**Kick-off: low pneumatic rotary actuator with a flange output**

We sell automation parts from a catalogue to small machine builders and teaching labs. They need to turn a gripper or small fixture between two positions, on a slide or at a robot's wrist, with shop air and no controller. Plan for 600 units a year.

**Motion**
- 180 degrees of swing. Each end must trim by at least 4 degrees outward and 25 inward.
- Rated torque is 1.18 N·m at 5.5 bar. Supply is filtered air, up to 6.9 bar.
- Payload is 2 kg, at most a solid disc as wide as the table, in any attitude, with its centre of mass on the axis and up to 50 mm from the tool face.
- Top speed is 450 degrees a second. Each direction is set separately on the unit, down to about 1 s for 90 degrees.
- Full-speed arrivals with the full payload must do no damage. With air on, the table must rest without play, and the end positions must stay where the user set them.

**Room**
- No more than 100 mm across, 120 mm over everything that sticks out, 40 mm high and 0.7 kg. Every gram and millimetre comes off what the wrist can carry.

**Fits**
- Tool face: four No. 10-32 screws on a 59.5 mm circle, four 1/8 inch dowels on 46.5 mm, and four No. 4-40 holes on 82.5 mm for proximity switch targets, all in line on four square rows.
- Base: four No. 10-32 screws and two 1/8 inch dowels, also on 59.5 mm. We drill the adaptor plates, so their angles are free.
- Air: two M3 ports, for fittings up to 6 mm across.

**Use and service**
- Indoors, in ordinary workshop dust and oil mist. A customer's own workshop must be able to renew the seals.

**Cost**
- A middle-priced product. Buyers accept a fair price for something they can rebuild, but they compare us with other catalogues. Processes and suppliers are open.

## Design

**What the load asks for**

A 2 kg disc as wide as an 88.9 mm table has an inertia of ½ × 2 × 0.0444² = 0.0020 kg·m². At 450 deg/s (7.85 rad/s) it brings 0.061 J to the stop. Stopped within 0.02 mm, that averages 3,000 N. The arrival therefore sizes the teeth and bearings, and 1.18 N·m of running torque is the lighter case.

**Two small pistons instead of one large one**

A single vane could give the torque: 15 mm high between radii of 8 and 20 mm, it makes 0.55 × 15 × (20² − 8²) / 2 = 1,390 N·mm. But it needs straight seals with corners, and end adjusters inside its chamber.

Two racks on opposite sides of a pinion use round seals, and a screw can meet each piston. One rack would need twice the area, a 22.5 mm bore, which takes the height from 34.9 to about 41.5 mm. Doubling the pinion instead doubles the 20.1 mm stroke and lengthens the unit by some 40 mm. Both break the brief.

With 5/8 inch bores and a 6.4 mm pitch radius, the torque at 5.5 bar is 2 × 197.9 × 0.55 × 6.4 = 1,393 N·mm. Allowing 15% for friction leaves 1.18 N·m. A 9/16 inch bore with the same pinion gives 0.96 and fails. The piston enters through the end plug's thread: the free seal lips measure 16.3 mm and the thread's core 16.7, so 5/8 inch is also the largest inch size that passes.

**Ends that arrive soft and rest hard**

At 6.9 bar both pistons press on one stop with 2 × 197.9 × 0.69 = 273 N. On a plain pad of about 1,000 N/mm the table would rest 0.27 mm, or 2.4 degrees, away from its set position, and would move with pressure.

I put a hardened button in front of the pad and hold it with a snap ring. The pad is squeezed from 3.2 to 2.7 mm, for an estimated 600 N. Once the pad has relaxed to about 430 N, the button gives about 0.11 mm in the blow at a mean of 550 N, which takes the 0.061 J. The preload then returns it to its ring, so the rest position is set by steel.

The teeth are sized for 5.6 N·m, or 875 N at the pitch line. On about 9 mm of face that is 875 / (9 × 0.8) × 2.6 ≈ 315 MPa at the root, before the notch of its 0.24 mm fillet. The blows at the two ends also bend the same pinion tooth in opposite directions, so fatigue isn't shown yet and has to be worked out for pinion and racks.

The stop is a 1/4-28 screw with a lock nut and a bonded seal. One turn is 0.907 mm, or 8.1 degrees.

A plain set screw could be backed out until the pistons struck the plugs or the pinion, and with air on it could be shot out. So each stop has a collar inside the bore, 8.5 mm across and 1 mm thick, which meets the bore's end at 5 degrees out. The bore's end is held to ±0.03 mm and the collar to ±0.04, together 0.6 degrees. The point stands 0.4 mm ahead of the collar, which keeps the collar off the piston when the button gives.

**A light table on a steel pinion**

Table and pinion in one piece of steel would add about 150 g to a unit of about 0.6 kg and break the mass limit. The table is 6061-T6, and the 42CrMo4 pinion is pressed into a spline broached into it from the tool face. The pinion goes in from the tool face until its head lands on the hub, so a pull on the load cannot draw it out downward.

The rim is only 2.8 mm thick. A boss beneath it gives the tool screws 6.5 mm of thread.

A 6704 bearing sits on the table's hub and a 6800 on the pinion's journal, 22.2 mm apart. With the axis level and 20 N held 50 mm out, the upper carries 20 × (50 + 8.9 + 22.2) / 22.2 = 73 N and the lower 53 N. In the sizing blow the tooth load is 875 / cos 20° = 931 N, split into about 545 N below and 386 N above. With the level load and the free rack's thrust added, that is at most about 680 and 520 N. Static ratings are about 840 and 730 N.

A disc spring under the lower inner ring takes out end play with 70 to 150 N. The four lengths that set its height are held to ±0.03 mm, so no shims are chosen.

**Four chambers from two ports**

Each port feeds the plug end of one bore and the stop end of the other, so both pistons always push. Two galleries in the body make the links, one low and one above the bores. They take seven drillings closed by set screws, plus two short feeds. The long runs are drilled from both ends so that ordinary drills reach, none more than about 8 diameters beyond its mouth.

The price is thin walls. The upper runs are 5.4 mm wide between the bore's roof at 20.94 and the recess floor at 28, which leaves 0.83 mm above and below.

**Speed control inside the end plugs**

Each plug has a fixed M3 port and, beside it, a brass needle in a 1 mm orifice. The orifice is in a sliding seat. Incoming air lifts it 1 mm off the needle; outgoing air sets it back and is metered.

At 450 deg/s the pistons push out 2 × 197.9 × 0.1117 × 450 = 19,900 mm³/s. One and a quarter turns open 0.136 mm². At an effective 160 m/s that passes about 21,800 mm³/s. A quarter turn gives roughly 1 s for 90 degrees.

**Made from bar**

At 600 a year nearly every made piece can be cut from bar, without moulds or dies. A cast body would need a mould, and its pores could leak through 0.83 mm walls.

- The body is turned, drilled and milled from 6061-T6 and hard anodised, and its bores are honed afterwards.
- The table is turned and broached, and the pinion hobbed and hardened.
- The piston racks and buttons are 420 stainless, turned and hardened.
- The stops are 42CrMo4, turned, threaded and hardened.
- Plugs, needles, seats and the retaining washer are lathe work. Pads are sliced from TPU rod.
- The label is cut from sheet and rolled.

Bearings, seals, guide rings, snap rings, circlips, the disc spring, nylon locking pellets, the other screws and nuts are bought. There are no cables. The two hoses go to an outside valve.

**Assembly and new seals**

1. Gallery plugs go in with sealant. Each stop goes in through its bore: a rod pushes it from the plug end, and a key through its hole draws it into the thread.
2. Each piston gets its pad, button, ring, seals and guides. A gauge holds it at mid-stroke in its bore.
3. The lower bearing is pressed in from the base, between the piston heads.
4. Table, pinion and upper bearing go in as one unit. A pin in the body guides a dowel hole, so the teeth mesh in the right position.
5. Spring, washer and screw follow from below, then the end plugs with their valves, the seals and nuts of the stops, and the label.

To renew piston seals, the user removes the plugs and one screw, lifts the table and pushes out the lower bearing. That bearing stands about 1 mm into the bores, so it must come out, and a new one goes back.

**Check against the brief**

- Torque: 1.18 N·m at 5.5 bar by calculation, friction assumed. To be tested.
- Swing: met, 180 degrees. Each end trims 5 degrees out and 32 in. At 190 degrees the pistons still clear plugs and pinion by about 0.5 mm, of which I estimate that a surging load on the softest pad takes 0.4. The tolerances of the collar and the bore's end can take another 0.07, and the backlash 0.08, which uses up the gap at the plugs. The pistons therefore need more room there. The collars keep the stops from being backed out further or shot out.
- Speed range: to be tested. The clip lets the needle open 1.5 turns, about 585 deg/s by the sum above, so it must land sooner to hold arrivals to 450.
- Payload: bearing loads are met by calculation. Full-speed arrival is to be tested. A heavy load can surge on the air, and on the stiffest pad I estimate 880 N at the stop and 5.4 N·m, nearly all of the 5.6 that the teeth are sized for. That is too close for an estimate, so the surge must be worked out before release.
- No play at rest: met only up to half the torque, 0.59 N·m at 5.5 bar. The free rack alone holds the pinion against the stopped one. Beyond that the 0.08 mm of backlash opens, 0.7 degrees. Question to the buyer: is that enough? The full torque would take two 22.5 mm bores and break the height limit.
- Ends that stay set: to be tested. The pad relaxes and the screw bears off the button's centre, so I estimate 340 N before the button tips, against 273 N. But the three lengths that set the squeeze can take 0.12 of its 0.5 mm, which leaves about 260 N. The squeeze must grow, or those lengths be held closer.
- Size: met. 89 mm across, 34.9 high, and 108.3 long with needles open and stops out, not counting the air fittings. From the table's axis the stops reach 52.7 mm and the plug faces 47.0, so fittings may stand 20 mm out within the 120.
- Mass: about 0.6 kg estimated, to be weighed.
- Tool, base and air fits: met. Threads, counts and circles are as asked, and a 6 mm fitting clears the needle's hexagon by 0.1 mm. Tool screws may enter 6 mm and target screws 2.8; longer ones can reach the body.
- 6.9 bar: every body is to be leak-tested because of its thin walls.
- Dust and oil mist: to be tested.
- Seal renewal: met for a workshop with a small press, a pin spanner and our setting gauge, which is still to be drawn.
- Cost: not costed. The gallery drilling is the first place to look.

With the air vented, nothing holds the table. Users must allow for that. When air returns, the needles have no outgoing air to meter, and the first swing would be unbraked. So a soft-start valve goes ahead of the outside valve and lets the air in slowly. It is one more part to buy, and the instructions require it. Before release that first swing must be tested with 2 kg.

design.py (build123d, millimetres) builds the pieces and their assembly, and ends with product, the parts list, where each made piece names the folder of its shop programs. Its other words: bodies: what moves as one, the first standing still; joins: how the copies of a body hold; joints: a tree, each at 0 in the pose drawn; after: joints that move first; holds_by: the pair that keeps a setting, or hand, or load; flexible: thin and springy; stops: copies that meet at the end of a range; couples: gears, screws, belts and cables; followers: pushed along until they touch; order: each copy with the way it comes from, and how far; show: about six seconds of the product at work; stands: false if it is held, hung or bolted down; mounted: what a wall, door or bench holds; comes_out: pulls right out; pushed: stays until it is moved on; carries: the load of its use; yearly: how many are made in a year; spec: the ratings, loads, sizes and flows of such a product; drives: what moves each axis; tools: tool points with their payload; tolerances: datums, sizes and fits that matter, by piece. Part 1 of 2:

FILE: design.py
"""Pneumatic rotary table, 180 degrees: two piston racks turn one pinion, whose teeth carry the table."""

from math import acos, asin, ceil, cos, degrees, pi, radians, sin, sqrt, tan

from build123d import *


INCH = 25.4
DRILL_POINT = 118

# Threads: major diameter, pitch, tap drill
NO_4_40 = (2.84, INCH / 40, 2.25)
NO_6_40 = (3.51, INCH / 40, 3)
NO_10_32 = (4.83, INCH / 32, 4.1)
NO_10_56 = (4.83, INCH / 56, 4.4)  # UNS
QUARTER_28 = (6.35, INCH / 28, 5.4)
PLUG_THREAD = (17.46, INCH / 32, 16.7)  # 11/16-32 UN
M2_5 = (2.5, 0.45, 2.05)
M3 = (3, 0.5, 2.5)
M5 = (5, 0.8, 4.3)  # the largest drill that class 6H allows

# Swing
SWING = 180
POSE = 25

# Body
BODY_D = 88.4
BODY_H = 31.75
BODY_EDGE = 0.4
LEAD_IN = 0.3
RECESS_D = 67.2  # room for the table's boss
RECESS_Z = 28
GEAR_ROOM_D = 14.6
UPPER_RELIEF_D = 24.8  # clears the inner ring
UPPER_RELIEF_Z = 23.2
SETTING_HOLE = (3.2, 4)  # diameter, depth: a pin in it guides a dowel hole of the table down at mid-swing

# Base: mounting and dowel holes on the tool screws' circle, clear of bores and galleries
MOUNT_ANGLES = (60, 120, 240, 300)
MOUNT_DEPTH = 8
MOUNT_DRILL_DEPTH = 10.5
BASE_DOWEL_ANGLES = (90, 270)
BASE_DOWEL_DEPTH = 6
BASE_DOWEL_DRILL_DEPTH = 7

# Bearings: bore, outside, width, inner ring's outside
UPPER_BEARING = (20, 27, 4, 22.4)  # 6704
LOWER_BEARING = (10, 19, 5, 12.9)  # 6800
UPPER_SEAT_D = UPPER_BEARING[1] + 0.01  # H7: the table goes in and comes out by hand, with its bearing
LOWER_SEAT_D = LOWER_BEARING[1] - 0.015  # N7
UPPER_BEARING_Z = RECESS_Z - UPPER_BEARING[2]
LOWER_BEARING_Z = 1.3
LOWER_SEAT_TOP = LOWER_BEARING_Z + LOWER_BEARING[2]

# Cylinders, along x with the plugs at -x
BORE_D = 5 / 8 * INCH  # as honed, after anodising; the largest whose seals pass the plug's thread
BORE_Y = 11.1
SIDES = {"near": -1, "far": 1}
BORE_Z = 13
BORE_DRILL = 15.5
BORE_END_X = 35
REAM_END_X = 34
BORE_LEAD_ANGLE = 30
WINDOW_RELIEF = (16.5, 6.8)  # diameter, half length: the seals pass gear room and lower bearing seat clear of their edges
PLUG_SEAT_X = -42
PLUG_SEAT_D = 19.8
PLUG_TAP_X = -35
PLUG_FLOOR_X = -34.6
PLUG_GROOVE = (18.2, 2)  # diameter, width: the thread runs out in it, and it holds the plug's O-ring
STOP_Y = 8.3
STOP_SEAT_X = 41.2
STOP_SEAT_D = 13.2

# Galleries. The lower joins the near bore's stop end to the far bore's plug end, the upper the other two chambers.
# They are wide, and the long runs are drilled from both ends, none over 8 diameters beyond its mouth
SMALL = (NO_6_40, 3.6, 4.76)  # thread, diameter of the mouth, length of the set screw that closes it
NARROW = (M5, 5.2, 5)
WIDE = (QUARTER_28, 6.5, 4.76)
SMALL_KEY = INCH / 16
LOWER_Z = 3.7
UPPER_Z = (BORE_Z + BORE_D / 2 + RECESS_Z) / 2
UPPER_SLANT = 23  # to the bores
UPPER_DEPTHS = (4.2, 47.4)
CROSS_MOUTH = 35.5  # degrees from +x
CROSS_HEADING = 98
GALLERIES = {  # size, mouth's angle, height, heading, fall in degrees, depth of the mouth, depth in all
    "lower cross": (NARROW, -CROSS_MOUTH, LOWER_Z, CROSS_HEADING, 0, 3, 31),  # opens into the floor of the near bore's end
    "lower link": (SMALL, 41.5, 2.65, -94, 0, 2, 24.6),  # from the run to the cross, under the far bore
    "lower run, stop end": (NARROW, 23, 3.5, 178, 0, 1.5, 35.5),
    "lower run, plug end": (WIDE, 151.3, 4.3, -3.5, 0.8, 1.6, 44.8),
    "upper cross": (NARROW, CROSS_MOUTH, 21.5, -CROSS_HEADING, -3, 3, 31),  # opens into the roof of the far bore's end
    "upper run, stop end": (WIDE, 0, UPPER_Z, 180 + UPPER_SLANT, 0, *UPPER_DEPTHS),
    "upper run, plug end": (WIDE, 180, UPPER_Z, -UPPER_SLANT, 0, *UPPER_DEPTHS),
}
GALLERY_PLUG_SUNK = 0.1
GALLERY_TAP_DEPTH = 6.3
FEED_D = 3  # slanted drillings from the plug ends to the runs
FEED_ANGLE = 45  # to the bore
FEED_X = -33  # in the bore's wall, beyond the seals' travel
FEED_DEPTH = 6.2
FEED_MEETS_X = -28

# Table
TABLE_D = 88.9
TABLE_RIM = 2.8
TABLE_GAP = 0.35
TABLE_EDGE = 0.5
TABLE_UNDER_EDGE = 0.2
TABLE_Z = BODY_H + TABLE_GAP
HEIGHT = TABLE_Z + TABLE_RIM
BOSS_D = 66.4  # gives the tool screws their thread
BOSS_Z = 28.4
HUB_D = UPPER_BEARING[0] + 0.003  # the low end of k5: the pinion's grip, up in the plate, adds 0.004
HUB_Z = 23.8
DOWEL_D = 3.175
DOWEL_DRILL = 3
DOWEL_CIRCLE = 46.5
SCREW_CIRCLE = 59.5
TARGET_CIRCLE = 82.5
DOWEL_SINK = 3.5
SCREW_SINK = 5
TARGET_SINK = 3
ROWS = 4
SPLINE_MINOR_D = 11.7
SPLINE_MAJOR_D = 15.2
SPLINE_GRIP = 0.02  # each gap is this much narrower than the tooth pressed into it
SPLINE_RELIEF = 0.9  # degrees off each corner, for the pinion's root fillets
SPLINE_GROOVE = (15.6, 1.6)  # diameter, width: room for the broach, and it parts the spline from the bearing's seat
HUB_BORE_D = 14.5  # clear of the pinion

# Gearing
MODULE = 0.8
TEETH = 16
PRESSURE_ANGLE = 20
SHIFT = 0.4
BACKLASH = 0.08  # taken off the pinion below its head, so that this part slips through the table's spline
PITCH_R = MODULE * TEETH / 2
TIP_R = PITCH_R + MODULE * (1 + SHIFT)
ROOT_R = PITCH_R - MODULE * (1.25 - SHIFT)
ROOT_FILLET = 0.3 * MODULE
TOOTH_PITCH = pi * MODULE
TRAVEL_PER_DEGREE = radians(PITCH_R)

# Pinion. It is pressed in from the tool face until its head lands on the table's hub
HEAD_Z = RECESS_Z
STUB_D = 14.1  # over the teeth below the head: contact ratio 1.23
TEETH_Z = 7.4
TEETH_LEAD = 1.2
JOURNAL_D = LOWER_BEARING[0] - 0.005  # h5: the ring slides under the preload
JOURNAL_Z = 2
JOURNAL_RELIEF = (9.4, 0.9)  # diameter, width
PINION_TAP_DEPTH = 7.2
PINION_DRILL_DEPTH = 8.7

# Preload: the washer's spigot lands on the pinion, and the disc spring presses the lower inner ring with 70 to 150 N
DISC_SPRING = (6.2, 12.5, 0.35, 0.8)  # DIN 2093 C: bore, outside, thickness, free height
DISC_SPRING_FITTED = 0.4  # between bearings of full width; their play and undersize let it rise to about 0.6
DISC_SPRING_Z = LOWER_BEARING_Z - DISC_SPRING_FITTED
WASHER_D = 12.4  # backs the spring, so that a pull on the table lifts it only until the spring is flat
WASHER_Z = 0.3
WASHER_SPIGOT_D = 6
WASHER_HOLE = 2.9
WASHER_EDGE = 0.2
SCREW_L = 8
SCREW_HEAD_D = 5.6
STACK_BAND = 0.03  # plus or minus, on each of the four lengths that set the spring's height, and on the bores' ends

# Piston rack, along x with its teeth toward +y
PISTON_D = 15.5  # the guide rings stand proud of these lands, and alone touch the bore
PISTON_L = 45.1
PISTON_NOSE_D = 15
SEAL_GROOVE = (18.1, 1.85, 12.8)  # from the middle, width, diameter
PISTON_SEAL = (1.6, 15.7, 0.2)  # U-cup: height, heel's diameter, and how far its free lip stands beyond the bore's wall
GUIDE_GROOVE = (20.65, 1.3, 13.8)
GUIDE_RING = (1, 1.2, 0.8)  # thickness, width, split
RACK_LINE = BORE_Y - PITCH_R - SHIFT * MODULE
RACK_FLAT = RACK_LINE + MODULE
RACK_FLAT_L = 34.6
RACK_D = 13  # the waist between the heads, clear of the lower bearing
RACK_GAPS = 13
# A setting gauge holds each piston by its plug end, at mid-stroke with its teeth square, while the pinion goes in
GAUGE_THREAD = (5, 6.5, 3.6)  # M3 in the lathe centre: depth tapped, depth drilled, diameter of the centre
GAUGE_PIN = (3.5, 2, 2.2)  # toward the teeth, diameter, depth

# Wire snap rings, DIN 7993 B, in square grooves
WIRE = 0.8
WIRE_GAP = 3
WIRE_GROOVE_W = 0.9
WIRE_EDGE = 1.2  # from the wire's middle to the bore's mouth

# Bumper in each piston's stop end: a hard button on a preloaded polyurethane pad, fitted dry
# It gives under the blow; then its preload brings it back to its ring against both pistons, so the swing ends on steel.
POCKET_D = 10
POCKET_CORNER = 0.9
POCKET_MOUTH = 0.45  # a chamfer that clears the stop screw's point when the button gives
PAD = (8.2, 3.2)  # diameter, free thickness
PAD_FITTED = 2.7
BUMPER_BAND = 0.04  # plus or minus, on each of the three lengths that set the pad's squeeze, and on the stop's collar
BUTTON_D = 9.85
BUTTON_NOSE_D = 8.3
BUTTON_L = 2.9
BUTTON_PROUD = 0.45
BUTTON_X = PISTON_L / 2 + BUTTON_PROUD - BUTTON_L
POCKET_X = BUTTON_X - PAD_FITTED
BUTTON_RING_X = PISTON_L / 2 - WIRE_EDGE - (POCKET_MOUTH - LEAD_IN)
BUTTON_RIM = BUTTON_RING_X - BUTTON_X + (POCKET_D - BUTTON_D) / 2 - WIRE / sqrt(2)  # up to the 45 degree shoulder that the ring holds

# End plug, along z from under its head
PLUG_HEAD_D = 19.4
PLUG_HEAD_T = 5
PLUG_EDGE = 0.3
PLUG_RELIEF = (16.3, 1.3)  # diameter, width
PLUG_THREAD_END = 5  # four fine threads, all that the bore leaves room for
PLUG_SEAL = (15.5, 1.5)  # seals on the spigot
PLUG_SHOULDER = PLUG_FLOOR_X - PLUG_SEAT_X - PLUG_GROOVE[1]
PLUG_SPIGOT_D = 15.8
PLUG_LEAD = (15, 1.1)  # diameter at the end, length: the cone that enters the O-ring
PLUG_L = 8.3
SPANNER_HOLES = (14.5, 2.5, 3)  # circle, diameter, depth
GLAND_D = 6  # the valve's rooms, in depths from the plug's face
GLAND_DEPTH = 3.9
CLIP_ROOM_D = 9
CLIP_ROOM_DEPTH = 6.7
AIR_GROOVE = (14, 1.1)  # diameter, width
CHECK_BORE_D = 10
SEAT_DEPTH = 8.45
CHECK_RING_DEPTH = PLUG_HEAD_T + PLUG_L - WIRE_EDGE
PORT_R = 6.7  # fixed M3 x 0.5 air port beside the needle, for a barb or push-in fitting up to 6 across
PORT_DEPTH = 3.3
PORT_DRILL_DEPTH = 4.1
AIRWAY_D = 1.3

# Check seat, along z from its face
# Incoming air lifts it off the needle, passes freely and sweeps the gap clean; outgoing air sets it back and is metered.
SEAT_D = 1
SEAT_LAND = 0.9
CHECK_D = 9.94
CHECK_L = 2.5
CHECK_EDGE = 0.4
CHECK_RELIEF_D = 3
CHECK_GROOVE = (0.5, 1.3, 8.25)  # from the face, width, diameter
CHECK_SEAL = (8, 1)
CHECK_LIFT = CHECK_RING_DEPTH - SEAT_DEPTH - CHECK_L + CHECK_EDGE + (CHECK_BORE_D - CHECK_D) / 2 - WIRE / sqrt(2)

# Needle stem, along z from under its hexagon
STEM_AF = 6.35
STEM_CORNER_D = 7.2
STEM_HEX_L = 7.35
STEM_EDGE = 0.4
STEM_KEY = (3.175, 3, 3.2, 4)  # 1/8 inch hexagon socket and its depth, pilot drill and its depth
STEM_SHUT_GAP = 0.6  # to the plug's face; screwed further, the needle only pushes its seat along
STEM_SET = 1  # turns from shut: 90 degrees in a quarter of a second; 0.25 turns give one second, 1.25 the top speed
STEM_TURNS = 1.5  # from shut until the clip lands, with the taper still in the seat
STEM_GAP = STEM_SHUT_GAP + STEM_SET * NO_10_56[1]
STEM_LAND_D = 5.94
STEM_LAND_L = 3.8
STEM_GROOVE = (2, 1.3, 4.4)  # from the hexagon, width, diameter
STEM_SEAL = (4.2, 1)
STEM_RELIEF = (4.2, 1.1)
STEM_THREAD_END = 7.6
STEM_NECK_D = 4
STEM_NECK_END = 8.8
CLIP = (0.4, 0.9, 2.2, 1.7, 0.8, 1)  # DIN 471 4 x 0.4: thickness, back, lug's height and width, gap, plier holes
CLIP_GROOVE = (3.8, 0.5)  # diameter, width
CLIP_Z = CLIP_ROOM_DEPTH + STEM_SHUT_GAP + STEM_TURNS * NO_10_56[1]
NEEDLE_TAPER = 0.16  # on the diameter, per mm: 0.11 mm2 a turn
NEEDLE_SHUT = SEAT_DEPTH + STEM_SHUT_GAP  # where the taper meets the seat
NEEDLE_END = 9.8
NEEDLE_TIP = (0.6, 10.1)  # diameter and end of the nose that leads the seat back on
PELLET_D = 2  # two opposed nylon pellets in the thread keep the setting
PELLET_Z = 6.1
PELLET_FLOOR = 1.45  # from the axis
PELLET_PROUD = 0.03
PELLET_GRIP = 0.1  # larger than its pocket
STEM_CLOCK = (28, 10)

# Stop screws, 1/4-28 UNF
STOP_L = 19.05  # inner end and key socket
STOP_TIP_X = PISTON_L / 2 + BUTTON_PROUD + TRAVEL_PER_DEGREE * SWING / 2
STOP_KEY = 3.175
STOP_TURNS_IN = 4  # until its end is level with the nut; one turn takes 8 degrees off the swing
STOP_OUT = 5  # degrees, until its collar meets the bore's end, so that it cannot be shot out
STOP_OUT_TURN = 360 * TRAVEL_PER_DEGREE * STOP_OUT / QUARTER_28[1]
STOP_COLLAR_D = 8.5
STOP_COLLAR_Z = BORE_END_X - TRAVEL_PER_DEGREE * STOP_OUT - STOP_TIP_X - STOP_L  # the face that lands, from the outer end
STOP_POINT = (4.76, 0.4)  # diameter, length: it keeps the collar off the piston when the button gives
STOP_RELIEF = (5.2, 1)  # diameter, width
NUT_AF = 11.1
NUT_T = 5.6
NUT_CLOCK = 13
THREAD_SEAL = (6, 8.6, 12.7, 1.3)  # lip's bore, ring's bore, outside, thickness
THREAD_SEAL_LIP = 0.2

# Label
LABEL_L = 54
LABEL_H = 27
LABEL_T = 0.3
LABEL_Z = 2.1
LABEL_ANGLE = -85.5
LABEL_ARC = degrees(LABEL_L / (BODY_D / 2 + LABEL_T / 2))

# Air
WORKING_BAR = 5.5
HIGHEST_BAR = 6.9
EFFICIENCY = 0.85  # four greased lip seals take about a tenth, mesh, guides and bearings the rest
TOP_SPEED = 450  # degrees a second, the most that the needles should be set to
STOP_BLOW = 5.6  # N m that the teeth are sized for
FORCE_PER_BAR = 0.1 * pi * BORE_D**2 / 4
TORQUE_PER_BAR = 2 * FORCE_PER_BAR * PITCH_R / 1000


def point_length(d):
    """Length of a twist drill's point."""
    return d / 2 / tan(radians(DRILL_POINT / 2))


def half_section(*corners):
    """Half of a round piece's section, from (diameter, z) corners."""
    with BuildSketch(Plane.XZ) as section:
        Polygon(*[(d / 2, z) for d, z in corners], align=None)
    return section.sketch


def drilling(at, along, d, depth, clear=0):
    """The room that a twist drill leaves, full size from `clear` before `at` to `depth` beyond it."""
    with BuildPart() as room:
        revolve(half_section((0, -clear), (d, -clear), (d, depth), (0, depth + point_length(d))), Axis.Z)
    return Plane(at, z_dir=along) * room.part


def gallery(name):
    """Where a gallery's mouth lies on the body, and the way it runs."""
    _, angle, z, heading, fall, _, _ = GALLERIES[name]
    return Vector(BODY_D / 2, 0, z).rotate(Axis.Z, angle), Vector(1, 0, 0).rotate(Axis.Y, fall).rotate(Axis.Z, heading)


def on_gallery(name, x):
    mouth, way = gallery(name)
    return mouth + way * ((x - mouth.X) / way.X)


def plugged_drillings(only=None):
    """Size, mouth, way, depth of the mouth and depth in all, of each drilling that a set screw closes."""
    rows = [(size, *gallery(name), seat, depth) for name, (size, *_, seat, depth) in GALLERIES.items()]
    return [row for row in rows if only in (None, row[0])]


def feeds():
    """Start in the bore's wall, and way, of the two drillings that go in through the plug mouths."""
    rows, (along, across) = [], polar(1, FEED_ANGLE)
    for y, run in ((-BORE_Y, "upper run, plug end"), (BORE_Y, "lower run, plug end")):
        outward = (on_gallery(run, x=FEED_MEETS_X) - Vector(FEED_MEETS_X, y, BORE_Z)).normalized()
        rows.append((Vector(FEED_X, y, BORE_Z) + outward * BORE_D / 2, Vector(along, 0, 0) + outward * across))
    return rows


def window_relief():
    """Diameter and x of the four corners of a gear window's relief and its ramps."""
    relief_d, half = WINDOW_RELIEF
    ramp = (relief_d - BORE_D) / 2 / tan(radians(BORE_LEAD_ANGLE))
    return [(BORE_D, -half - ramp), (relief_d, -half), (relief_d, half), (BORE_D, half + ramp)]


def flank(inner_r, outer_r, thinner=0):
    """Radius and half angle of points up one involute flank of the pinion."""
    alpha = radians(PRESSURE_ANGLE)
    base_r = PITCH_R * cos(alpha)
    at_base = (MODULE * (pi / 2 + 2 * SHIFT * tan(alpha)) - thinner) / (2 * PITCH_R) + tan(alpha) - alpha
    points = [(inner_r, degrees(at_base))]
    for share in (0, 0.15, 0.35, 0.55, 0.8, 1):
        r = base_r + share * (outer_r - base_r)
        roll = acos(base_r / r)
        points.append((r, degrees(at_base - tan(roll) + roll)))
    return points


def polar(r, angle):
    return r * cos(radians(angle)), r * sin(radians(angle))


def spline_outline():
    """The broached hole of the table: it grips the pinion by the flanks."""
    side = flank(SPLINE_MINOR_D / 2, SPLINE_MAJOR_D / 2, SPLINE_GRIP)
    side[0] = (side[0][0], side[0][1] + SPLINE_RELIEF)
    tooth = [(r, -a) for r, a in side] + side[::-1]
    return [polar(r, a + k * 360 / TEETH) for k in range(TEETH) for r, a in tooth]


def tooth_gap(thinner):
    """One gap of the pinion, as the hob leaves it."""
    side = flank(ROOT_R, TIP_R + 0.3, thinner)
    with BuildSketch() as gap:
        with BuildLine():
            rising = [polar(r, a) for r, a in side]
            falling = [polar(r, 360 / TEETH - a) for r, a in side]
            for points in (rising, falling):
                Line(*points[:2])
                Spline(*points[1:])
            ThreePointArc(rising[0], polar(ROOT_R, 180 / TEETH), falling[0])
            Line(rising[-1], falling[-1])
        make_face()
        fillet(gap.vertices().sort_by_distance((0, 0, 0))[:2], ROOT_FILLET)
    return gap.sketch


def wire_groove(bore, middle):
    """Corners of a snap ring's groove, going into the bore toward -z; the wire lies against its outer wall."""
    outer = middle + WIRE / 2
    return [(bore, outer), (bore + WIRE, outer), (bore + WIRE, outer - WIRE_GROOVE_W), (bore, outer - WIRE_GROOVE_W)]


def needle_d(z):
    return SEAT_D - NEEDLE_TAPER * (z - NEEDLE_SHUT)


def make_body():
    upper_d, lower_d = UPPER_SEAT_D, LOWER_SEAT_D
    with BuildPart() as body:
        revolve(half_section(
            (lower_d + 2 * LEAD_IN, 0), (BODY_D - 2 * BODY_EDGE, 0), (BODY_D, BODY_EDGE),
            (BODY_D, BODY_H - TABLE_UNDER_EDGE), (BODY_D - 2 * TABLE_UNDER_EDGE, BODY_H),
            (RECESS_D + 2 * LEAD_IN, BODY_H), (RECESS_D, BODY_H - LEAD_IN), (RECESS_D, RECESS_Z),
            (upper_d + 2 * LEAD_IN, RECESS_Z), (upper_d, RECESS_Z - LEAD_IN), (upper_d, UPPER_BEARING_Z),
            (UPPER_RELIEF_D, UPPER_BEARING_Z), (UPPER_RELIEF_D, UPPER_RELIEF_Z),
            (GEAR_ROOM_D + 2 * LEAD_IN, UPPER_RELIEF_Z), (GEAR_ROOM_D, UPPER_RELIEF_Z - LEAD_IN),
            (GEAR_ROOM_D, LOWER_SEAT_TOP), (lower_d, LOWER_SEAT_TOP), (lower_d, LEAD_IN)), Axis.Z)
        add(drilling((0, DOWEL_CIRCLE / 2, RECESS_Z), (0, 0, -1), *SETTING_HOLE), mode=Mode.SUBTRACT)

        # cylinders: seat and thread of the plug, seal groove, lead-in, reamed bore with its relief round the gear window
        outside = -BODY_D / 2 - 1
        groove_d, groove_x = PLUG_GROOVE[0], PLUG_FLOOR_X - PLUG_GROOVE[1]
        cylinder = half_section(
            (0, outside), (PLUG_SEAT_D, outside), (PLUG_SEAT_D, PLUG_SEAT_X), (PLUG_THREAD[0], PLUG_SEAT_X),
            (PLUG_THREAD[0], groove_x), (groove_d, groove_x), (groove_d, PLUG_FLOOR_X),
            (BORE_D + 2 * LEAD_IN, PLUG_FLOOR_X), (BORE_D, PLUG_FLOOR_X + LEAD_IN / tan(radians(BORE_LEAD_ANGLE))),
            *window_relief(), (BORE_D, REAM_END_X), (BORE_DRILL, REAM_END_X), (BORE_DRILL, BORE_END_X), (0, BORE_END_X))
        for y in (-BORE_Y, BORE_Y):
            along_x = Plane((0, y, BORE_Z), x_dir=(0, 0, 1), z_dir=(1, 0, 0))
            revolve(along_x * cylinder, Axis(along_x.origin, along_x.z_dir), mode=Mode.SUBTRACT)

        # stop screws: spot face and thread
        stops = [(y, BORE_Z) for y in (-STOP_Y, STOP_Y)]
        with BuildSketch(Plane.YZ.offset(STOP_SEAT_X)):
            with Locations(*stops):
                Circle(STOP_SEAT_D / 2)
        extrude(amount=BODY_D / 2 - STOP_SEAT_X + 1, mode=Mode.SUBTRACT)
        with BuildSketch(Plane.YZ.offset(STOP_SEAT_X)):
            with Locations(*stops):
                Circle(QUARTER_28[0] / 2)
        extrude(amount=REAM_END_X - STOP_SEAT_X, mode=Mode.SUBTRACT)

        # air galleries
        for ((thread_d, _, drill_d), mouth_d, _), mouth, way, seat, depth in plugged_drillings():
            add(drilling(mouth, way, mouth_d, seat, clear=mouth_d), mode=Mode.SUBTRACT)
            add(drilling(mouth, way, drill_d, depth), mode=Mode.SUBTRACT)
            with BuildSketch(Plane(mouth + way * seat, z_dir=way)):
                Circle(thread_d / 2)
            extrude(amount=GALLERY_TAP_DEPTH, mode=Mode.SUBTRACT)
        for start, way in feeds():
            add(drilling(start, way, FEED_D, FEED_DEPTH, clear=FEED_D), mode=Mode.SUBTRACT)

        # base: four No. 10-32 mounting holes and two 1/8 inch dowel holes
        mounts = [polar(SCREW_CIRCLE / 2, angle) for angle in MOUNT_ANGLES]
        dowels = [polar(SCREW_CIRCLE / 2, angle) for angle in BASE_DOWEL_ANGLES]
        with Locations(*mounts):
            add(drilling((0, 0, 0), (0, 0, 1), NO_10_32[2], MOUNT_DRILL_DEPTH), mode=Mode.SUBTRACT)
            with Locations(Rot(180, 0, 0)):
                CounterSinkHole(NO_10_32[0] / 2, SCREW_SINK / 2, MOUNT_DEPTH, 90)
        with Locations(*dowels):
            add(drilling((0, 0, 0), (0, 0, 1), DOWEL_DRILL, BASE_DOWEL_DRILL_DEPTH), mode=Mode.SUBTRACT)
            with Locations(Rot(180, 0, 0)):
                CounterSinkHole(DOWEL_D / 2, DOWEL_SINK / 2, BASE_DOWEL_DEPTH, 90)
    return body.part


def make_table():
    shoulder_d = UPPER_BEARING[3]
    groove_d, groove_w = SPLINE_GROOVE
    with BuildPart() as table:
        revolve(half_section(
            (0, HEAD_Z + groove_w), (groove_d, HEAD_Z + groove_w), (groove_d, HEAD_Z), (HUB_BORE_D, HEAD_Z), (HUB_BORE_D, HUB_Z),
            (HUB_D - 2 * LEAD_IN, HUB_Z), (HUB_D, HUB_Z + LEAD_IN), (HUB_D, RECESS_Z),
            (shoulder_d, RECESS_Z), (shoulder_d, BOSS_Z), (BOSS_D - 2 * LEAD_IN, BOSS_Z), (BOSS_D, BOSS_Z + LEAD_IN),
            (BOSS_D, TABLE_Z), (TABLE_D - 2 * TABLE_UNDER_EDGE, TABLE_Z), (TABLE_D, TABLE_Z + TABLE_UNDER_EDGE),
            (TABLE_D, HEIGHT - TABLE_EDGE), (TABLE_D - 2 * TABLE_EDGE, HEIGHT), (0, HEIGHT)), Axis.Z)
        with BuildSketch(Plane.XY.offset(HEAD_Z)):
            Polygon(*spline_outline(), align=None)
        extrude(amount=HEIGHT - HEAD_Z, mode=Mode.SUBTRACT)

        # tool face: 1/8 inch dowels, No. 10-32 tool screws to 6 deep, No. 4-40 sensor targets
        with Locations((0, 0, HEIGHT)):
            for circle, d, sink in ((DOWEL_CIRCLE, DOWEL_D, DOWEL_SINK), (SCREW_CIRCLE, NO_10_32[0], SCREW_SINK), (TARGET_CIRCLE, NO_4_40[0], TARGET_SINK)):
                with PolarLocations(circle / 2, ROWS):
                    CounterSinkHole(d / 2, sink / 2, HEIGHT - HUB_Z, 90)
    return table.part


def make_pinion():
    relief_d, relief_w = JOURNAL_RELIEF
    lengths = ((tooth_gap(BACKLASH), TEETH_Z, HEAD_Z), (tooth_gap(0), HEAD_Z, HEIGHT))
    with BuildPart() as pinion:
        revolve(half_section(
            (0, JOURNAL_Z), (JOURNAL_D - 2 * LEAD_IN, JOURNAL_Z), (JOURNAL_D, JOURNAL_Z + LEAD_IN),
            (JOURNAL_D, TEETH_Z - relief_w), (relief_d, TEETH_Z - relief_w), (relief_d, TEETH_Z),
            (STUB_D - 2 * TEETH_LEAD, TEETH_Z), (STUB_D, TEETH_Z + TEETH_LEAD), (STUB_D, HEAD_Z),
            (2 * TIP_R, HEAD_Z), (2 * TIP_R, HEIGHT), (0, HEIGHT)), Axis.Z)
        for gap, bottom, top in lengths:
            with BuildSketch(Plane.XY.offset(bottom)):
                with PolarLocations(0, TEETH):
                    add(gap)
            extrude(amount=top - bottom, mode=Mode.SUBTRACT)

        add(drilling((0, 0, JOURNAL_Z), (0, 0, 1), M2_5[2], PINION_DRILL_DEPTH), mode=Mode.SUBTRACT)
        with Locations(Plane((0, 0, JOURNAL_Z), z_dir=(0, 0, -1))):
            CounterSinkHole(M2_5[0] / 2, WASHER_HOLE / 2, PINION_TAP_DEPTH, 90)
    return pinion.part


def make_piston_rack():
    end, head_x = PISTON_L / 2, RACK_FLAT_L / 2
    seal_x, seal_w, seal_d = SEAL_GROOVE
    guide_x, guide_w, guide_d = GUIDE_GROOVE
    slope = tan(radians(PRESSURE_ANGLE))
    gap_half = TOOTH_PITCH / 4
    tapped, drilled, centre_d = GAUGE_THREAD
    pin_y, pin_d, pin_depth = GAUGE_PIN
    with BuildPart() as piston:
        with BuildSketch():
            Polygon(*[(x, d / 2) for d, x in (
                (0, 0), (0, end), (PISTON_NOSE_D - 2 * LEAD_IN, end), (PISTON_NOSE_D, end - LEAD_IN),
                (PISTON_NOSE_D, guide_x + guide_w), (guide_d, guide_x + guide_w), (guide_d, guide_x), (PISTON_D, guide_x),
                (PISTON_D, seal_x + seal_w), (seal_d, seal_x + seal_w), (seal_d, seal_x), (PISTON_D, seal_x),
                (PISTON_D, head_x + LEAD_IN), (PISTON_D - 2 * LEAD_IN, head_x), (RACK_D, head_x), (RACK_D, 0))], align=None)
            mirror(about=Plane.YZ)
        revolve(axis=Axis.X)

        # plug end: tapped lathe centre and pin hole for the setting gauge
        add(drilling((-end, 0, 0), (1, 0, 0), M3[2], drilled), mode=Mode.SUBTRACT)
        with Locations(Plane((-end, 0, 0), z_dir=(-1, 0, 0))):
            CounterSinkHole(M3[0] / 2, centre_d / 2, tapped, 60)
        add(drilling((-end, pin_y, 0), (1, 0, 0), pin_d, pin_depth), mode=Mode.SUBTRACT)

        # stop end: the bumper's pocket
        revolve(Plane.YZ * half_section(
            (0, end), (POCKET_D + 2 * POCKET_MOUTH, end), (POCKET_D, end - POCKET_MOUTH), *wire_groove(POCKET_D, BUTTON_RING_X),
            (POCKET_D, POCKET_X + POCKET_CORNER), (POCKET_D - 2 * POCKET_CORNER, POCKET_X), (0, POCKET_X)), Axis.X, mode=Mode.SUBTRACT)

        with BuildSketch():
            with Locations((0, RACK_FLAT)):
                Rectangle(RACK_FLAT_L, PISTON_D, align=(Align.CENTER, Align.MIN))
            with Locations((0, RACK_LINE)):
                with GridLocations(TOOTH_PITCH, 0, RACK_GAPS, 1):
                    Polygon(*[(way * (gap_half + slope * y), y) for way, y in ((-1, -1.25 * MODULE), (1, -1.25 * MODULE), (1, 1.25 * MODULE), (-1, 1.25 * MODULE))], align=None)
        extrude(amount=PISTON_D, both=True, mode=Mode.SUBTRACT)
    return piston.part


def make_stop_button():
    with BuildPart() as button:
        revolve(half_section(
            (0, 0), (BUTTON_D, 0), (BUTTON_D, BUTTON_RIM), (BUTTON_NOSE_D, BUTTON_RIM + (BUTTON_D - BUTTON_NOSE_D) / 2),
            (BUTTON_NOSE_D, BUTTON_L - LEAD_IN), (BUTTON_NOSE_D - 2 * LEAD_IN, BUTTON_L), (0, BUTTON_L)), Axis.Z)
    return button.part


def make_stop_screw():
    """Outer end at z = 0, point toward -z; it goes in from the bore, and its collar keeps it there."""
    d = QUARTER_28[0]
    edge = d / 8
    point_d, point_l = STOP_POINT
    relief_d, relief_w = STOP_RELIEF
    _, key_depth, pilot_d, pilot_depth = STEM_KEY
    with BuildPart() as screw:
        revolve(half_section(
            (0, 0), (d - 2 * edge, 0), (d, -edge), (d, STOP_COLLAR_Z + relief_w), (relief_d, STOP_COLLAR_Z + relief_w),
            (relief_d, STOP_COLLAR_Z), (STOP_COLLAR_D, STOP_COLLAR_Z), (STOP_COLLAR_D, point_l - STOP_L),
            (point_d, point_l - STOP_L), (point_d, -STOP_L), (0, -STOP_L)), Axis.Z)
        add(drilling((0, 0, 0), (0, 0, -1), pilot_d, pilot_depth), mode=Mode.SUBTRACT)
        with BuildSketch():
            RegularPolygon(STOP_KEY / 2, 6, major_radius=False)
        extrude(amount=-key_depth, mode=Mode.SUBTRACT)
    return screw.part


def make_bumper_pad():
    """Free; the button squeezes it by nearly a sixth."""
    with BuildPart() as pad:
        with BuildSketch():
            Circle(PAD[0] / 2)
        extrude(amount=PAD[1])
    return pad.part


def make_end_plug():
    face = -PLUG_HEAD_T
    relief_d, relief_w = PLUG_RELIEF
    thread_d = PLUG_THREAD[0]
    run_out = (thread_d - relief_d) / 2
    circle, pin_d, pin_depth = SPANNER_HOLES
    groove_d, groove_w = AIR_GROOVE
    floor = face + CLIP_ROOM_DEPTH
    with BuildPart() as plug:
        revolve(half_section(
            (GLAND_D + 2 * LEAD_IN, face), (PLUG_HEAD_D - 2 * PLUG_EDGE, face), (PLUG_HEAD_D, face + PLUG_EDGE), (PLUG_HEAD_D, 0),
            (relief_d, 0), (relief_d, relief_w), (thread_d, relief_w), (thread_d, PLUG_THREAD_END - run_out),
            (relief_d, PLUG_THREAD_END), (relief_d, PLUG_SHOULDER), (PLUG_SPIGOT_D, PLUG_SHOULDER),
            (PLUG_SPIGOT_D, PLUG_L - PLUG_LEAD[1]), (PLUG_LEAD[0], PLUG_L),
            (CHECK_BORE_D + 2 * LEAD_IN, PLUG_L), (CHECK_BORE_D, PLUG_L - LEAD_IN), *wire_groove(CHECK_BORE_D, face + CHECK_RING_DEPTH),
            (CHECK_BORE_D, face + SEAT_DEPTH), (CLIP_ROOM_D, face + SEAT_DEPTH), (CLIP_ROOM_D, floor + groove_w),
            (groove_d, floor + groove_w), (groove_d, floor), (NO_10_56[0], floor), (NO_10_56[0], face + GLAND_DEPTH),
            (GLAND_D, face + GLAND_DEPTH), (GLAND_D, face + LEAD_IN)), Axis.Z)
        with PolarLocations(circle / 2, 2, 90):
            add(drilling((0, 0, face), (0, 0, 1), pin_d, pin_depth), mode=Mode.SUBTRACT)

        # air port, and the airway from it to the groove behind the check seat
        port = (PORT_R, 0, face)
        add(drilling(port, (0, 0, 1), M3[2], PORT_DRILL_DEPTH), mode=Mode.SUBTRACT)
        add(drilling(port, (0, 0, 1), AIRWAY_D, CLIP_ROOM_DEPTH + groove_w / 2), mode=Mode.SUBTRACT)
        with BuildSketch(Plane(port)):
            Circle(M3[0] / 2)
        extrude(amount=PORT_DEPTH, mode=Mode.SUBTRACT)
    return plug.part


def make_check_seat():
    groove_z, groove_w, groove_d = CHECK_GROOVE
    with BuildPart() as seat:
        revolve(half_section(
            (SEAT_D, 0), (CHECK_D, 0), (CHECK_D, groove_z), (groove_d, groove_z), (groove_d, groove_z + groove_w),
            (CHECK_D, groove_z + groove_w), (CHECK_D, CHECK_L - CHECK_EDGE), (CHECK_D - 2 * CHECK_EDGE, CHECK_L),
            (CHECK_RELIEF_D, CHECK_L), (CHECK_RELIEF_D, SEAT_LAND + point_length(CHECK_RELIEF_D - SEAT_D)), (SEAT_D, SEAT_LAND)), Axis.Z)
    return seat.part


def make_needle_stem():
    end = -STEM_HEX_L
    groove_z, groove_w, groove_d = STEM_GROOVE
    relief_d, relief_w = STEM_RELIEF
    clip_d, clip_w = CLIP_GROOVE
    clip_end = CLIP_Z + CLIP[0]
    key, key_depth, pilot_d, pilot_depth = STEM_KEY
    thread_d = NO_10_56[0]
    with BuildPart() as stem:
        revolve(half_section(
            (0, end), (STEM_CORNER_D - 2 * STEM_EDGE, end), (STEM_CORNER_D, end + STEM_EDGE), (STEM_CORNER_D, 0), (STEM_LAND_D, 0),
            (STEM_LAND_D, groove_z), (groove_d, groove_z), (groove_d, groove_z + groove_w), (STEM_LAND_D, groove_z + groove_w),
            (STEM_LAND_D, STEM_LAND_L), (relief_d, STEM_LAND_L), (relief_d, STEM_LAND_L + relief_w), (thread_d, STEM_LAND_L + relief_w),
            (thread_d, STEM_THREAD_END - (thread_d - STEM_NECK_D) / 2), (STEM_NECK_D, STEM_THREAD_END),
            (STEM_NECK_D, clip_end - clip_w), (clip_d, clip_end - clip_w), (clip_d, clip_end), (STEM_NECK_D, clip_end), (STEM_NECK_D, STEM_NECK_END),
            (needle_d(STEM_NECK_END), STEM_NECK_END), (needle_d(NEEDLE_END), NEEDLE_END), NEEDLE_TIP, (0, NEEDLE_TIP[1])), Axis.Z)
        with BuildSketch():
            Circle(STEM_CORNER_D)
            RegularPolygon(STEM_AF / 2, 6, major_radius=False, mode=Mode.SUBTRACT)
        extrude(amount=end, mode=Mode.SUBTRACT)

        # key socket, for setting the speed with the fitting in place
        add(drilling((0, 0, end), (0, 0, 1), pilot_d, pilot_depth), mode=Mode.SUBTRACT)
        with BuildSketch(Plane.XY.offset(end)):
            RegularPolygon(key / 2, 6, major_radius=False)
        extrude(amount=key_depth, mode=Mode.SUBTRACT)

        # pockets for the locking pellets
        for way in (1, -1):
            with BuildSketch(Plane((way * PELLET_FLOOR, 0, PELLET_Z), z_dir=(way, 0, 0))):
                Circle(PELLET_D / 2)
            extrude(amount=PELLET_D, mode=Mode.SUBTRACT)
    return stem.part


def make_retaining_washer():
    with BuildPart() as washer:
        revolve(half_section(
            (SCREW_HEAD_D, WASHER_Z), (WASHER_D - 2 * WASHER_EDGE, WASHER_Z), (WASHER_D, WASHER_Z + WASHER_EDGE), (WASHER_D, DISC_SPRING_Z),
            (WASHER_SPIGOT_D, DISC_SPRING_Z), (WASHER_SPIGOT_D, JOURNAL_Z - LEAD_IN), (WASHER_SPIGOT_D - 2 * LEAD_IN, JOURNAL_Z),
            (WASHER_HOLE, JOURNAL_Z), (WASHER_HOLE, WASHER_Z + (SCREW_HEAD_D - WASHER_HOLE) / 2)), Axis.Z)
    return washer.part


def make_label():
    """Curved about z; it starts at the x axis."""
    with BuildPart() as label:
        revolve(half_section((BODY_D, 0), (BODY_D + 2 * LABEL_T, 0), (BODY_D + 2 * LABEL_T, LABEL_H), (BODY_D, LABEL_H)), Axis.Z, LABEL_ARC)
    return label.part


# Bought parts


def make_ring(inside, outside, width, edge=0):
    with BuildPart() as ring:
        with BuildSketch():
            Circle(outside / 2)
            Circle(inside / 2, mode=Mode.SUBTRACT)
        extrude(amount=width)
        if edge:
            chamfer(ring.edges().filter_by(GeomType.CIRCLE), edge)
    return ring.part


def make_inner_ring(bearing):
    bore, _, width, outside = bearing
    return make_ring(bore, outside, width, edge=0.15)


def make_outer_ring(bearing):
    bore, outside, width, inner_ring = bearing
    inside, land = inner_ring + 0.1, outside - (inner_ring - bore)
    with BuildPart() as ring:
        revolve(half_section(
            (inside, 0.3), (land, 0.3), (land, 0), (outside - 0.3, 0), (outside, 0.15), (outside, width - 0.15),
            (outside - 0.3, width), (land, width), (land, width - 0.3), (inside, width - 0.3)), Axis.Z)
    return ring.part


def make_o_ring(bore, cord):
    with BuildPart() as ring:
        Torus((bore + cord) / 2, cord / 2)
    return ring.part


def make_guide_ring():
    thickness, width, split = GUIDE_RING
    inside, outside = GUIDE_GROOVE[2], GUIDE_GROOVE[2] + 2 * thickness
    with BuildPart() as ring:
        with BuildSketch():
            Circle(outside / 2)
            Circle(inside / 2, mode=Mode.SUBTRACT)
            Rectangle(outside, split, align=(Align.MIN, Align.CENTER), mode=Mode.SUBTRACT)
        extrude(amount=width / 2, both=True)
    return ring.part


def make_piston_seal():
    """A U-cup on its heel, its lips free and toward +z."""
    height, heel, reach = PISTON_SEAL
    inside, lip = SEAL_GROOVE[2], BORE_D + 2 * reach
    middle = (inside + lip) / 2
    with BuildPart() as seal:
        revolve(half_section(
            (inside, 0), (heel, 0), (heel, 0.45 * height), (lip, 0.9 * height), (lip - 0.7, height),
            (middle, 0.5 * height), (inside + 0.9, height), (inside, 0.9 * height)), Axis.Z)
    return seal.part


def make_disc_spring():
    """Free, standing on its inner edge; washer and inner ring each press it in by half of its deflection."""
    bore, outside, t, height = DISC_SPRING
    with BuildPart() as spring:
        revolve(half_section((bore, 0), (outside, height - t), (outside, height), (bore, t)), Axis.Z)
    return spring.part


def make_wire_ring(bore):
    gap = degrees(2 * asin(WIRE_GAP / bore))
    with BuildPart() as ring:
        Torus(bore / 2, WIRE / 2, major_angle=360 - gap, rotation=(0, 0, gap / 2))
    return ring.part


def make_circlip():
    t, back, lug_h, lug_w, gap, hole = CLIP
    inner, across = CLIP_GROOVE[0] / 2, (gap + lug_w) / 2
    with BuildPart() as clip:
        with BuildSketch():
            with Locations((0, 0.2 * back)):
                Circle(inner + 0.8 * back)
            with Locations((-across, -0.6 * inner), (across, -0.6 * inner)):
                Rectangle(lug_w, inner + lug_h, align=(Align.CENTER, Align.MAX))
            Circle(inner + lug_h, mode=Mode.INTERSECT)
            Circle(inner, mode=Mode.SUBTRACT)
            Rectangle(gap, inner + 2 * lug_h, align=(Align.CENTER, Align.MAX), mode=Mode.SUBTRACT)
            with Locations((0, -sqrt((inner + lug_h - hole) ** 2 - across**2))):
                with GridLocations(2 * across, 0, 2, 1):
                    Circle(hole / 2, mode=Mode.SUBTRACT)
        extrude(amount=t)
    return clip.part


def make_pellet():
    """In the stem's coordinates, its crown as the plug's thread has pressed it."""
    with BuildPart() as pellet:
        with BuildSketch(Plane.YZ.offset(PELLET_FLOOR)):
            with Locations((0, PELLET_Z)):
                Circle((PELLET_D + PELLET_GRIP) / 2)
        extrude(amount=PELLET_D)
        Cylinder(NO_10_56[0] / 2 + PELLET_PROUD, STEM_THREAD_END, align=(Align.CENTER, Align.CENTER, Align.MIN), mode=Mode.INTERSECT)
    return pellet.part


def make_set_screw(d, length, key):
    """Top face at z = 0, flat point toward -z."""
    edge = d / 8
    with BuildPart() as screw:
        revolve(half_section((0, 0), (d - 2 * edge, 0), (d, -edge), (d, edge - length), (d - 2 * edge, -length), (0, -length)), Axis.Z)
        with BuildSketch():
            RegularPolygon(key / 2, 6, major_radius=False)
        extrude(amount=-0.8 * key, mode=Mode.SUBTRACT)
    return screw.part


def make_retaining_screw():
    d = M2_5[0]
    with BuildPart() as screw:
        revolve(half_section((0, 0), (SCREW_HEAD_D, 0), (d, (d - SCREW_HEAD_D) / 2), (d, 0.3 - SCREW_L), (d - 0.6, -SCREW_L), (0, -SCREW_L)), Axis.Z)
        with BuildSketch():
            RegularPolygon(0.75, 6, major_radius=False)
        extrude(amount=-1.1, mode=Mode.SUBTRACT)
    return screw.part


def make_lock_nut():
    d, over = QUARTER_28[0], NUT_AF + 2
    drop = (over - NUT_AF) / 2 * tan(radians(30))
    with BuildPart() as nut:
        with BuildSketch():
            RegularPolygon(NUT_AF / 2, 6, major_radius=False)
        extrude(amount=NUT_T)
        revolve(half_section((d, 0), (NUT_AF - 0.2, 0), (over, drop), (over, NUT_T - drop), (NUT_AF - 0.2, NUT_T), (d, NUT_T)), Axis.Z, mode=Mode.INTERSECT)
    return nut.part


def make_thread_seal_lip():
    # the lip reaches into the stop screw's thread
    bore, ring, _, t = THREAD_SEAL
    crest = (bore + ring) / 2
    with BuildPart() as lip:
        revolve(half_section(
            (bore, 0.3 * t), (crest - 0.4, -THREAD_SEAL_LIP), (crest + 0.4, -THREAD_SEAL_LIP), (ring, 0), (ring, t),
            (crest + 0.4, t + THREAD_SEAL_LIP), (crest - 0.4, t + THREAD_SEAL_LIP), (bore, 0.7 * t)), Axis.Z)
    return lip.part


def along_x(x, y, clock=0):
    """Lays a piece's z along +x at the height of the bores, its x toward -y and raised by `clock` degrees."""
    return Plane((x, y, BORE_Z), x_dir=(0, -cos(radians(clock)), sin(radians(clock))), z_dir=(1, 0, 0)).location


def plug_places(size):
    return [Plane(mouth + way * (seat + GALLERY_PLUG_SUNK), z_dir=-way).location for _, mouth, way, seat, _ in plugged_drillings(size)]

RACK_X = TRAVEL_PER_DEGREE * POSE
PLUG_FACE_X = PLUG_SEAT_X - PLUG_HEAD_T
STEM_X = PLUG_FACE_X - STEM_GAP
CHECK_X = PLUG_FACE_X + SEAT_DEPTH
NUT_X = STOP_SEAT_X + THREAD_SEAL[3]

if __name__ == "__main__":
    piston, plug, stem, pellet = make_piston_rack(), make_end_plug(), make_needle_stem(), make_pellet()
    button, pad, check_seat, clip = make_stop_button(), make_bumper_pad(), make_check_seat(), make_circlip()
    button_ring, check_ring, piston_seal = make_wire_ring(POCKET_D), make_wire_ring(CHECK_BORE_D), make_piston_seal()
    plug_seal, stem_seal, check_seal = make_o_ring(*PLUG_SEAL), make_o_ring(*STEM_SEAL), make_o_ring(*CHECK_SEAL)
    guide_ring, nut, lip, seal_ring = make_guide_ring(), make_lock_nut(), make_thread_seal_lip(), make_ring(*THREAD_SEAL[1:])
    stop_screw = make_stop_screw()
    gallery_plug, wide_plug = make_set_screw(M5[0], NARROW[2], M5[0] / 2), make_set_screw(QUARTER_28[0], WIDE[2], STOP_KEY)
    small_plug = make_set_screw(NO_6_40[0], SMALL[2], SMALL_KEY)
    sides, turned = SIDES.values(), Rot(0, 0, POSE)
    guide_x = GUIDE_GROOVE[0] + GUIDE_GROOVE[1] / 2
    assembly = Compound(children=[
        Location() * make_body(),  # Body-1
        turned * make_table(),  # Table-1
        turned * make_pinion(),  # Pinion-1
        *[Pos(-s * RACK_X, s * BORE_Y, BORE_Z) * Rot(90 + 90 * s, 0, 0) * piston for s in sides],  # Piston rack
        *[along_x(end * SEAL_GROOVE[0] - s * RACK_X, s * BORE_Y) * Rot(90 - 90 * end, 0, 0) * piston_seal for s in sides for end in (-1, 1)],  # Piston seal
        *[along_x(end * guide_x - s * RACK_X, s * BORE_Y, 90) * guide_ring for s in sides for end in (-1, 1)],  # Guide ring
        *[along_x(POCKET_X - s * RACK_X, s * BORE_Y) * pad for s in sides],  # Bumper pad
        *[along_x(BUTTON_X - s * RACK_X, s * BORE_Y) * button for s in sides],  # Stop button
        *[along_x(BUTTON_RING_X - s * RACK_X, s * BORE_Y, 90) * button_ring for s in sides],  # Button ring
        Pos(0, 0, UPPER_BEARING_Z) * make_outer_ring(UPPER_BEARING),  # Upper bearing outer ring-1
        Pos(0, 0, UPPER_BEARING_Z) * make_inner_ring(UPPER_BEARING),  # Upper bearing inner ring-1
        Pos(0, 0, LOWER_BEARING_Z) * make_outer_ring(LOWER_BEARING),  # Lower bearing outer ring-1
        Pos(0, 0, LOWER_BEARING_Z) * make_inner_ring(LOWER_BEARING),  # Lower bearing inner ring-1
        Pos(0, 0, DISC_SPRING_Z - (DISC_SPRING[3] - DISC_SPRING_FITTED) / 2) * make_disc_spring(),  # Preload spring-1
        Location() * make_retaining_washer(),  # Retaining washer-1
        Pos(0, 0, WASHER_Z) * Rot(180, 0, 0) * make_retaining_screw(),  # Retaining screw-1
        *[along_x(PLUG_SEAT_X, s * BORE_Y, 90) * plug for s in sides],  # End plug
        *[along_x(PLUG_FLOOR_X - PLUG_GROOVE[1] / 2, s * BORE_Y) * plug_seal for s in sides],  # Plug seal
        *[along_x(STEM_X, s * BORE_Y, clock) * stem for s, clock in zip(sides, STEM_CLOCK)],  # Needle stem
        *[along_x(STEM_X, s * BORE_Y, clock + half) * pellet for s, clock in zip(sides, STEM_CLOCK) for half in (0, 180)],  # Locking pellet
        *[along_x(STEM_X + STEM_GROOVE[0] + STEM_GROOVE[1] / 2, s * BORE_Y) * stem_seal for s in sides],  # Stem seal
        *[along_x(STEM_X + CLIP_Z, s * BORE_Y) * clip for s in sides],  # Needle clip
        *[along_x(CHECK_X, s * BORE_Y) * check_seat for s in sides],  # Check seat
        *[along_x(CHECK_X + CHECK_GROOVE[0] + CHECK_GROOVE[1] / 2, s * BORE_Y) * check_seal for s in sides],  # Check seal
        *[along_x(PLUG_FACE_X + CHECK_RING_DEPTH, s * BORE_Y) * check_ring for s in sides],  # Check ring
        *[along_x(STOP_TIP_X + STOP_L, s * STOP_Y) * stop_screw for s in sides],  # Stop screw
        *[along_x(STOP_SEAT_X, s * STOP_Y) * seal_ring for s in sides],  # Thread seal ring
        *[along_x(STOP_SEAT_X, s * STOP_Y) * lip for s in sides],  # Thread seal lip
        *[along_x(NUT_X, s * STOP_Y, NUT_CLOCK) * nut for s in sides],  # Lock nut
        *[place * gallery_plug for place in plug_places(NARROW)],  # Gallery plug
        *[place * wide_plug for place in plug_places(WIDE)],  # Wide gallery plug
        *[place * small_plug for place in plug_places(SMALL)],  # Small gallery plug
        Pos(0, 0, LABEL_Z) * Rot(0, 0, LABEL_ANGLE - LABEL_ARC / 2) * make_label(),  # Label-1
    ])


def thread(size, male, start, end):
    return {"male": male, "d": size[0], "pitch": size[1], "from": list(start), "to": list(end)}


def turned_off(length, size):
    """Degrees, in whole turns, that run a thread off over this length."""
    return 360 * ceil(length / size[1])


ANODISED = "#705f45 anodised aluminium"
UPPER_NAME, LOWER_NAME = "ball bearing 6704 ZZ, 20 x 27 x 4", "BEARING 6800"
SEAL_NAME = "bonded thread seal 1/4 inch, 12.7 x 1.3, nitrile"
CW_END, CCW_END = -SWING / 2 - POSE, SWING / 2 - POSE
NEEDLE_SHUT_TURN, NEEDLE_OPEN_TURN = 360 * STEM_SET, 360 * (STEM_SET - STEM_TURNS)
NEEDLE_HOME_TURN = 360 * STEM_GAP / NO_10_56[1]
GALLERY_PLUGS = [(f"{piece}-{n}", way) for piece, size in (("Gallery plug", NARROW), ("Wide gallery plug", WIDE), ("Small gallery plug", SMALL))
                 for n, (_, _, way, _, _) in enumerate(plugged_drillings(size), 1)]
NUMBERED = [(n, name, s) for n, (name, s) in enumerate(SIDES.items(), 1)]
STACK_FACES = {  # the datums, then the face that is held to the first of them; on the body also the bores' ends, where the stops' collars land
    "Body": ([[(UPPER_RELIEF_D + UPPER_SEAT_D) / 4, 0, UPPER_BEARING_Z], [UPPER_SEAT_D / 2, 0, (UPPER_BEARING_Z + RECESS_Z) / 2], [-PISTON_L / 2, -BORE_Y, BORE_Z - BORE_D / 2]],
             [(GEAR_ROOM_D + LOWER_SEAT_D) / 4, 0, LOWER_SEAT_TOP],
             *[[BORE_END_X, s * (BORE_Y + BORE_D / 4), BORE_Z] for s in SIDES.values()]),
    "Table": ([[(HUB_D + UPPER_BEARING[3]) / 4, 0, RECESS_Z], [HUB_D / 2, 0, (HUB_Z + RECESS_Z) / 2]], [(HUB_BORE_D + SPLINE_GROOVE[0]) / 4, 0, HEAD_Z]),
    "Pinion": ([[JOURNAL_D / 4, 0, JOURNAL_Z], [JOURNAL_D / 2, 0, (JOURNAL_Z + TEETH_Z) / 2]], [(STUB_D / 2 + TIP_R) / 2, 0, HEAD_Z]),
    "Retaining washer": ([[(WASHER_HOLE + WASHER_SPIGOT_D) / 4, 0, JOURNAL_Z]], [(WASHER_SPIGOT_D + WASHER_D) / 4, 0, DISC_SPRING_Z]),
}
BUMPER_FACES = {  # likewise; the button's shoulder is turned in one pass with its nose
    "Piston rack": ([[POCKET_X, 0, PAD[0] / 4], [GUIDE_GROOVE[0] + GUIDE_GROOVE[1] / 2, 0, GUIDE_GROOVE[2] / 2]], [BUTTON_RING_X + WIRE / 2, 0, POCKET_D / 2 + WIRE / 4]),
    "Stop button": ([[BUTTON_D / 4, 0, 0]], [BUTTON_NOSE_D / 4, 0, BUTTON_L]),
    "Bumper pad": ([[PAD[0] / 4, 0, 0]], [PAD[0] / 4, 0, PAD[1]]),
    "Stop screw": ([[STOP_POINT[0] / 4, 0, -STOP_L]], [(QUARTER_28[0] + STOP_COLLAR_D) / 4, 0, STOP_COLLAR_Z]),
}

product = {
    "name": "Pneumatic rotary actuator",
    "yearly": 600,
    "pieces": {
        "Body": {"folder": "body", "material": "aluminium 6061-T6", "finish": ANODISED,
                 "threads": [*[thread(PLUG_THREAD, False, (PLUG_SEAT_X, y, BORE_Z), (PLUG_FLOOR_X - PLUG_GROOVE[1], y, BORE_Z)) for y in (-BORE_Y, BORE_Y)],
                             *[thread(QUARTER_28, False, (STOP_SEAT_X, y, BORE_Z), (BORE_END_X, y, BORE_Z)) for y in (-STOP_Y, STOP_Y)]]},
        "Table": {"folder": "table", "material": "aluminium 6061-T6", "finish": ANODISED},
        "Pinion": {"folder": "pinion", "material": "alloy steel 42CrMo4", "finish": "steel"},
        "Piston rack": {"folder": "piston_rack", "material": "stainless steel 420", "finish": "stainless steel"},
        "End plug": {"folder": "end_plug", "material": "aluminium 6061-T6", "finish": ANODISED,
                     "threads": [thread(PLUG_THREAD, True, (0, 0, PLUG_RELIEF[1]), (0, 0, PLUG_THREAD_END)),
                                 thread(NO_10_56, False, (0, 0, GLAND_DEPTH - PLUG_HEAD_T), (0, 0, CLIP_ROOM_DEPTH - PLUG_HEAD_T)),
                                 thread(M3, False, (PORT_R, 0, -PLUG_HEAD_T), (PORT_R, 0, PORT_DEPTH - PLUG_HEAD_T))]},
        "Needle stem": {"folder": "needle_stem", "material": "brass C360", "finish": "brass",
                        "threads": [thread(NO_10_56, True, (0, 0, STEM_LAND_L + STEM_RELIEF[1]), (0, 0, STEM_THREAD_END))]},
        "Check seat": {"folder": "check_seat", "material": "brass C360", "finish": "brass"},
        "Stop button": {"folder": "stop_button", "material": "stainless steel 420", "finish": "stainless steel"},
        "Stop screw": {"folder": "stop_screw", "material": "alloy steel 42CrMo4", "finish": "blackened steel",
                       "threads": [thread(QUARTER_28, True, (0, 0, 0), (0, 0, STOP_COLLAR_Z + STOP_RELIEF[1]))]},
        "Bumper pad": {"folder": "bumper_pad", "material": "TPU", "finish": "#c8922a plastic"},  # 95 Shore A
        "Retaining washer": {"folder": "retaining_washer", "material": "free-cutting steel 11SMnPb30", "finish": "blackened steel"},
        "Label": {"folder": "label", "material": "aluminium 3003-H14", "finish": "#18181a anodised aluminium"},
        "Upper bearing outer ring": {"bought": UPPER_NAME, "material": "bearing steel", "finish": "ground steel", "grams": 3.6},
        "Upper bearing inner ring": {"bought": UPPER_NAME, "material": "bearing steel", "finish": "ground steel", "grams": 2.3},
        "Lower bearing outer ring": {"bought": LOWER_NAME},
        "Lower bearing inner ring": {"bought": LOWER_NAME},
        "Locking pellet": {"bought": "nylon thread-locking pellet for a 2 mm pocket", "material": "PA6", "finish": "white plastic", "grams": 0.004},
        "Preload spring": {"bought": "disc spring DIN 2093 C, 12.5 x 6.2 x 0.35, 151 N", "material": "spring steel", "finish": "oiled spring steel", "grams": 0.25, "flexible": True},
        "Retaining screw": {"bought": f"ISO10642 M2.5x{SCREW_L}"},
        "Needle clip": {"bought": "shaft circlip DIN 471 4 x 0.4, groove 3.8 x 0.5", "material": "stainless spring steel 301", "finish": "stainless steel", "grams": 0.043, "flexible": True},
        "Button ring": {"bought": "round wire snap ring DIN 7993 B10, in a bore 10, wire 0.8", "material": "stainless spring steel 301", "finish": "stainless steel", "grams": 0.11, "flexible": True},
        "Check ring": {"bought": "round wire snap ring DIN 7993 B10, in a bore 10, wire 0.8", "material": "stainless spring steel 301", "finish": "stainless steel", "grams": 0.11, "flexible": True},
        "Piston seal": {"bought": "pneumatic U-cup lip seal for a piston, 1/2 x 5/8 x 1/16 inch, nitrile", "material": "rubber NBR", "finish": "black rubber", "grams": 0.12},
        "Check seal": {"bought": "ORING {}x{}".format(*CHECK_SEAL), "material": "rubber NBR"},
        "Plug seal": {"bought": "ORING {}x{}".format(*PLUG_SEAL), "material": "rubber NBR"},
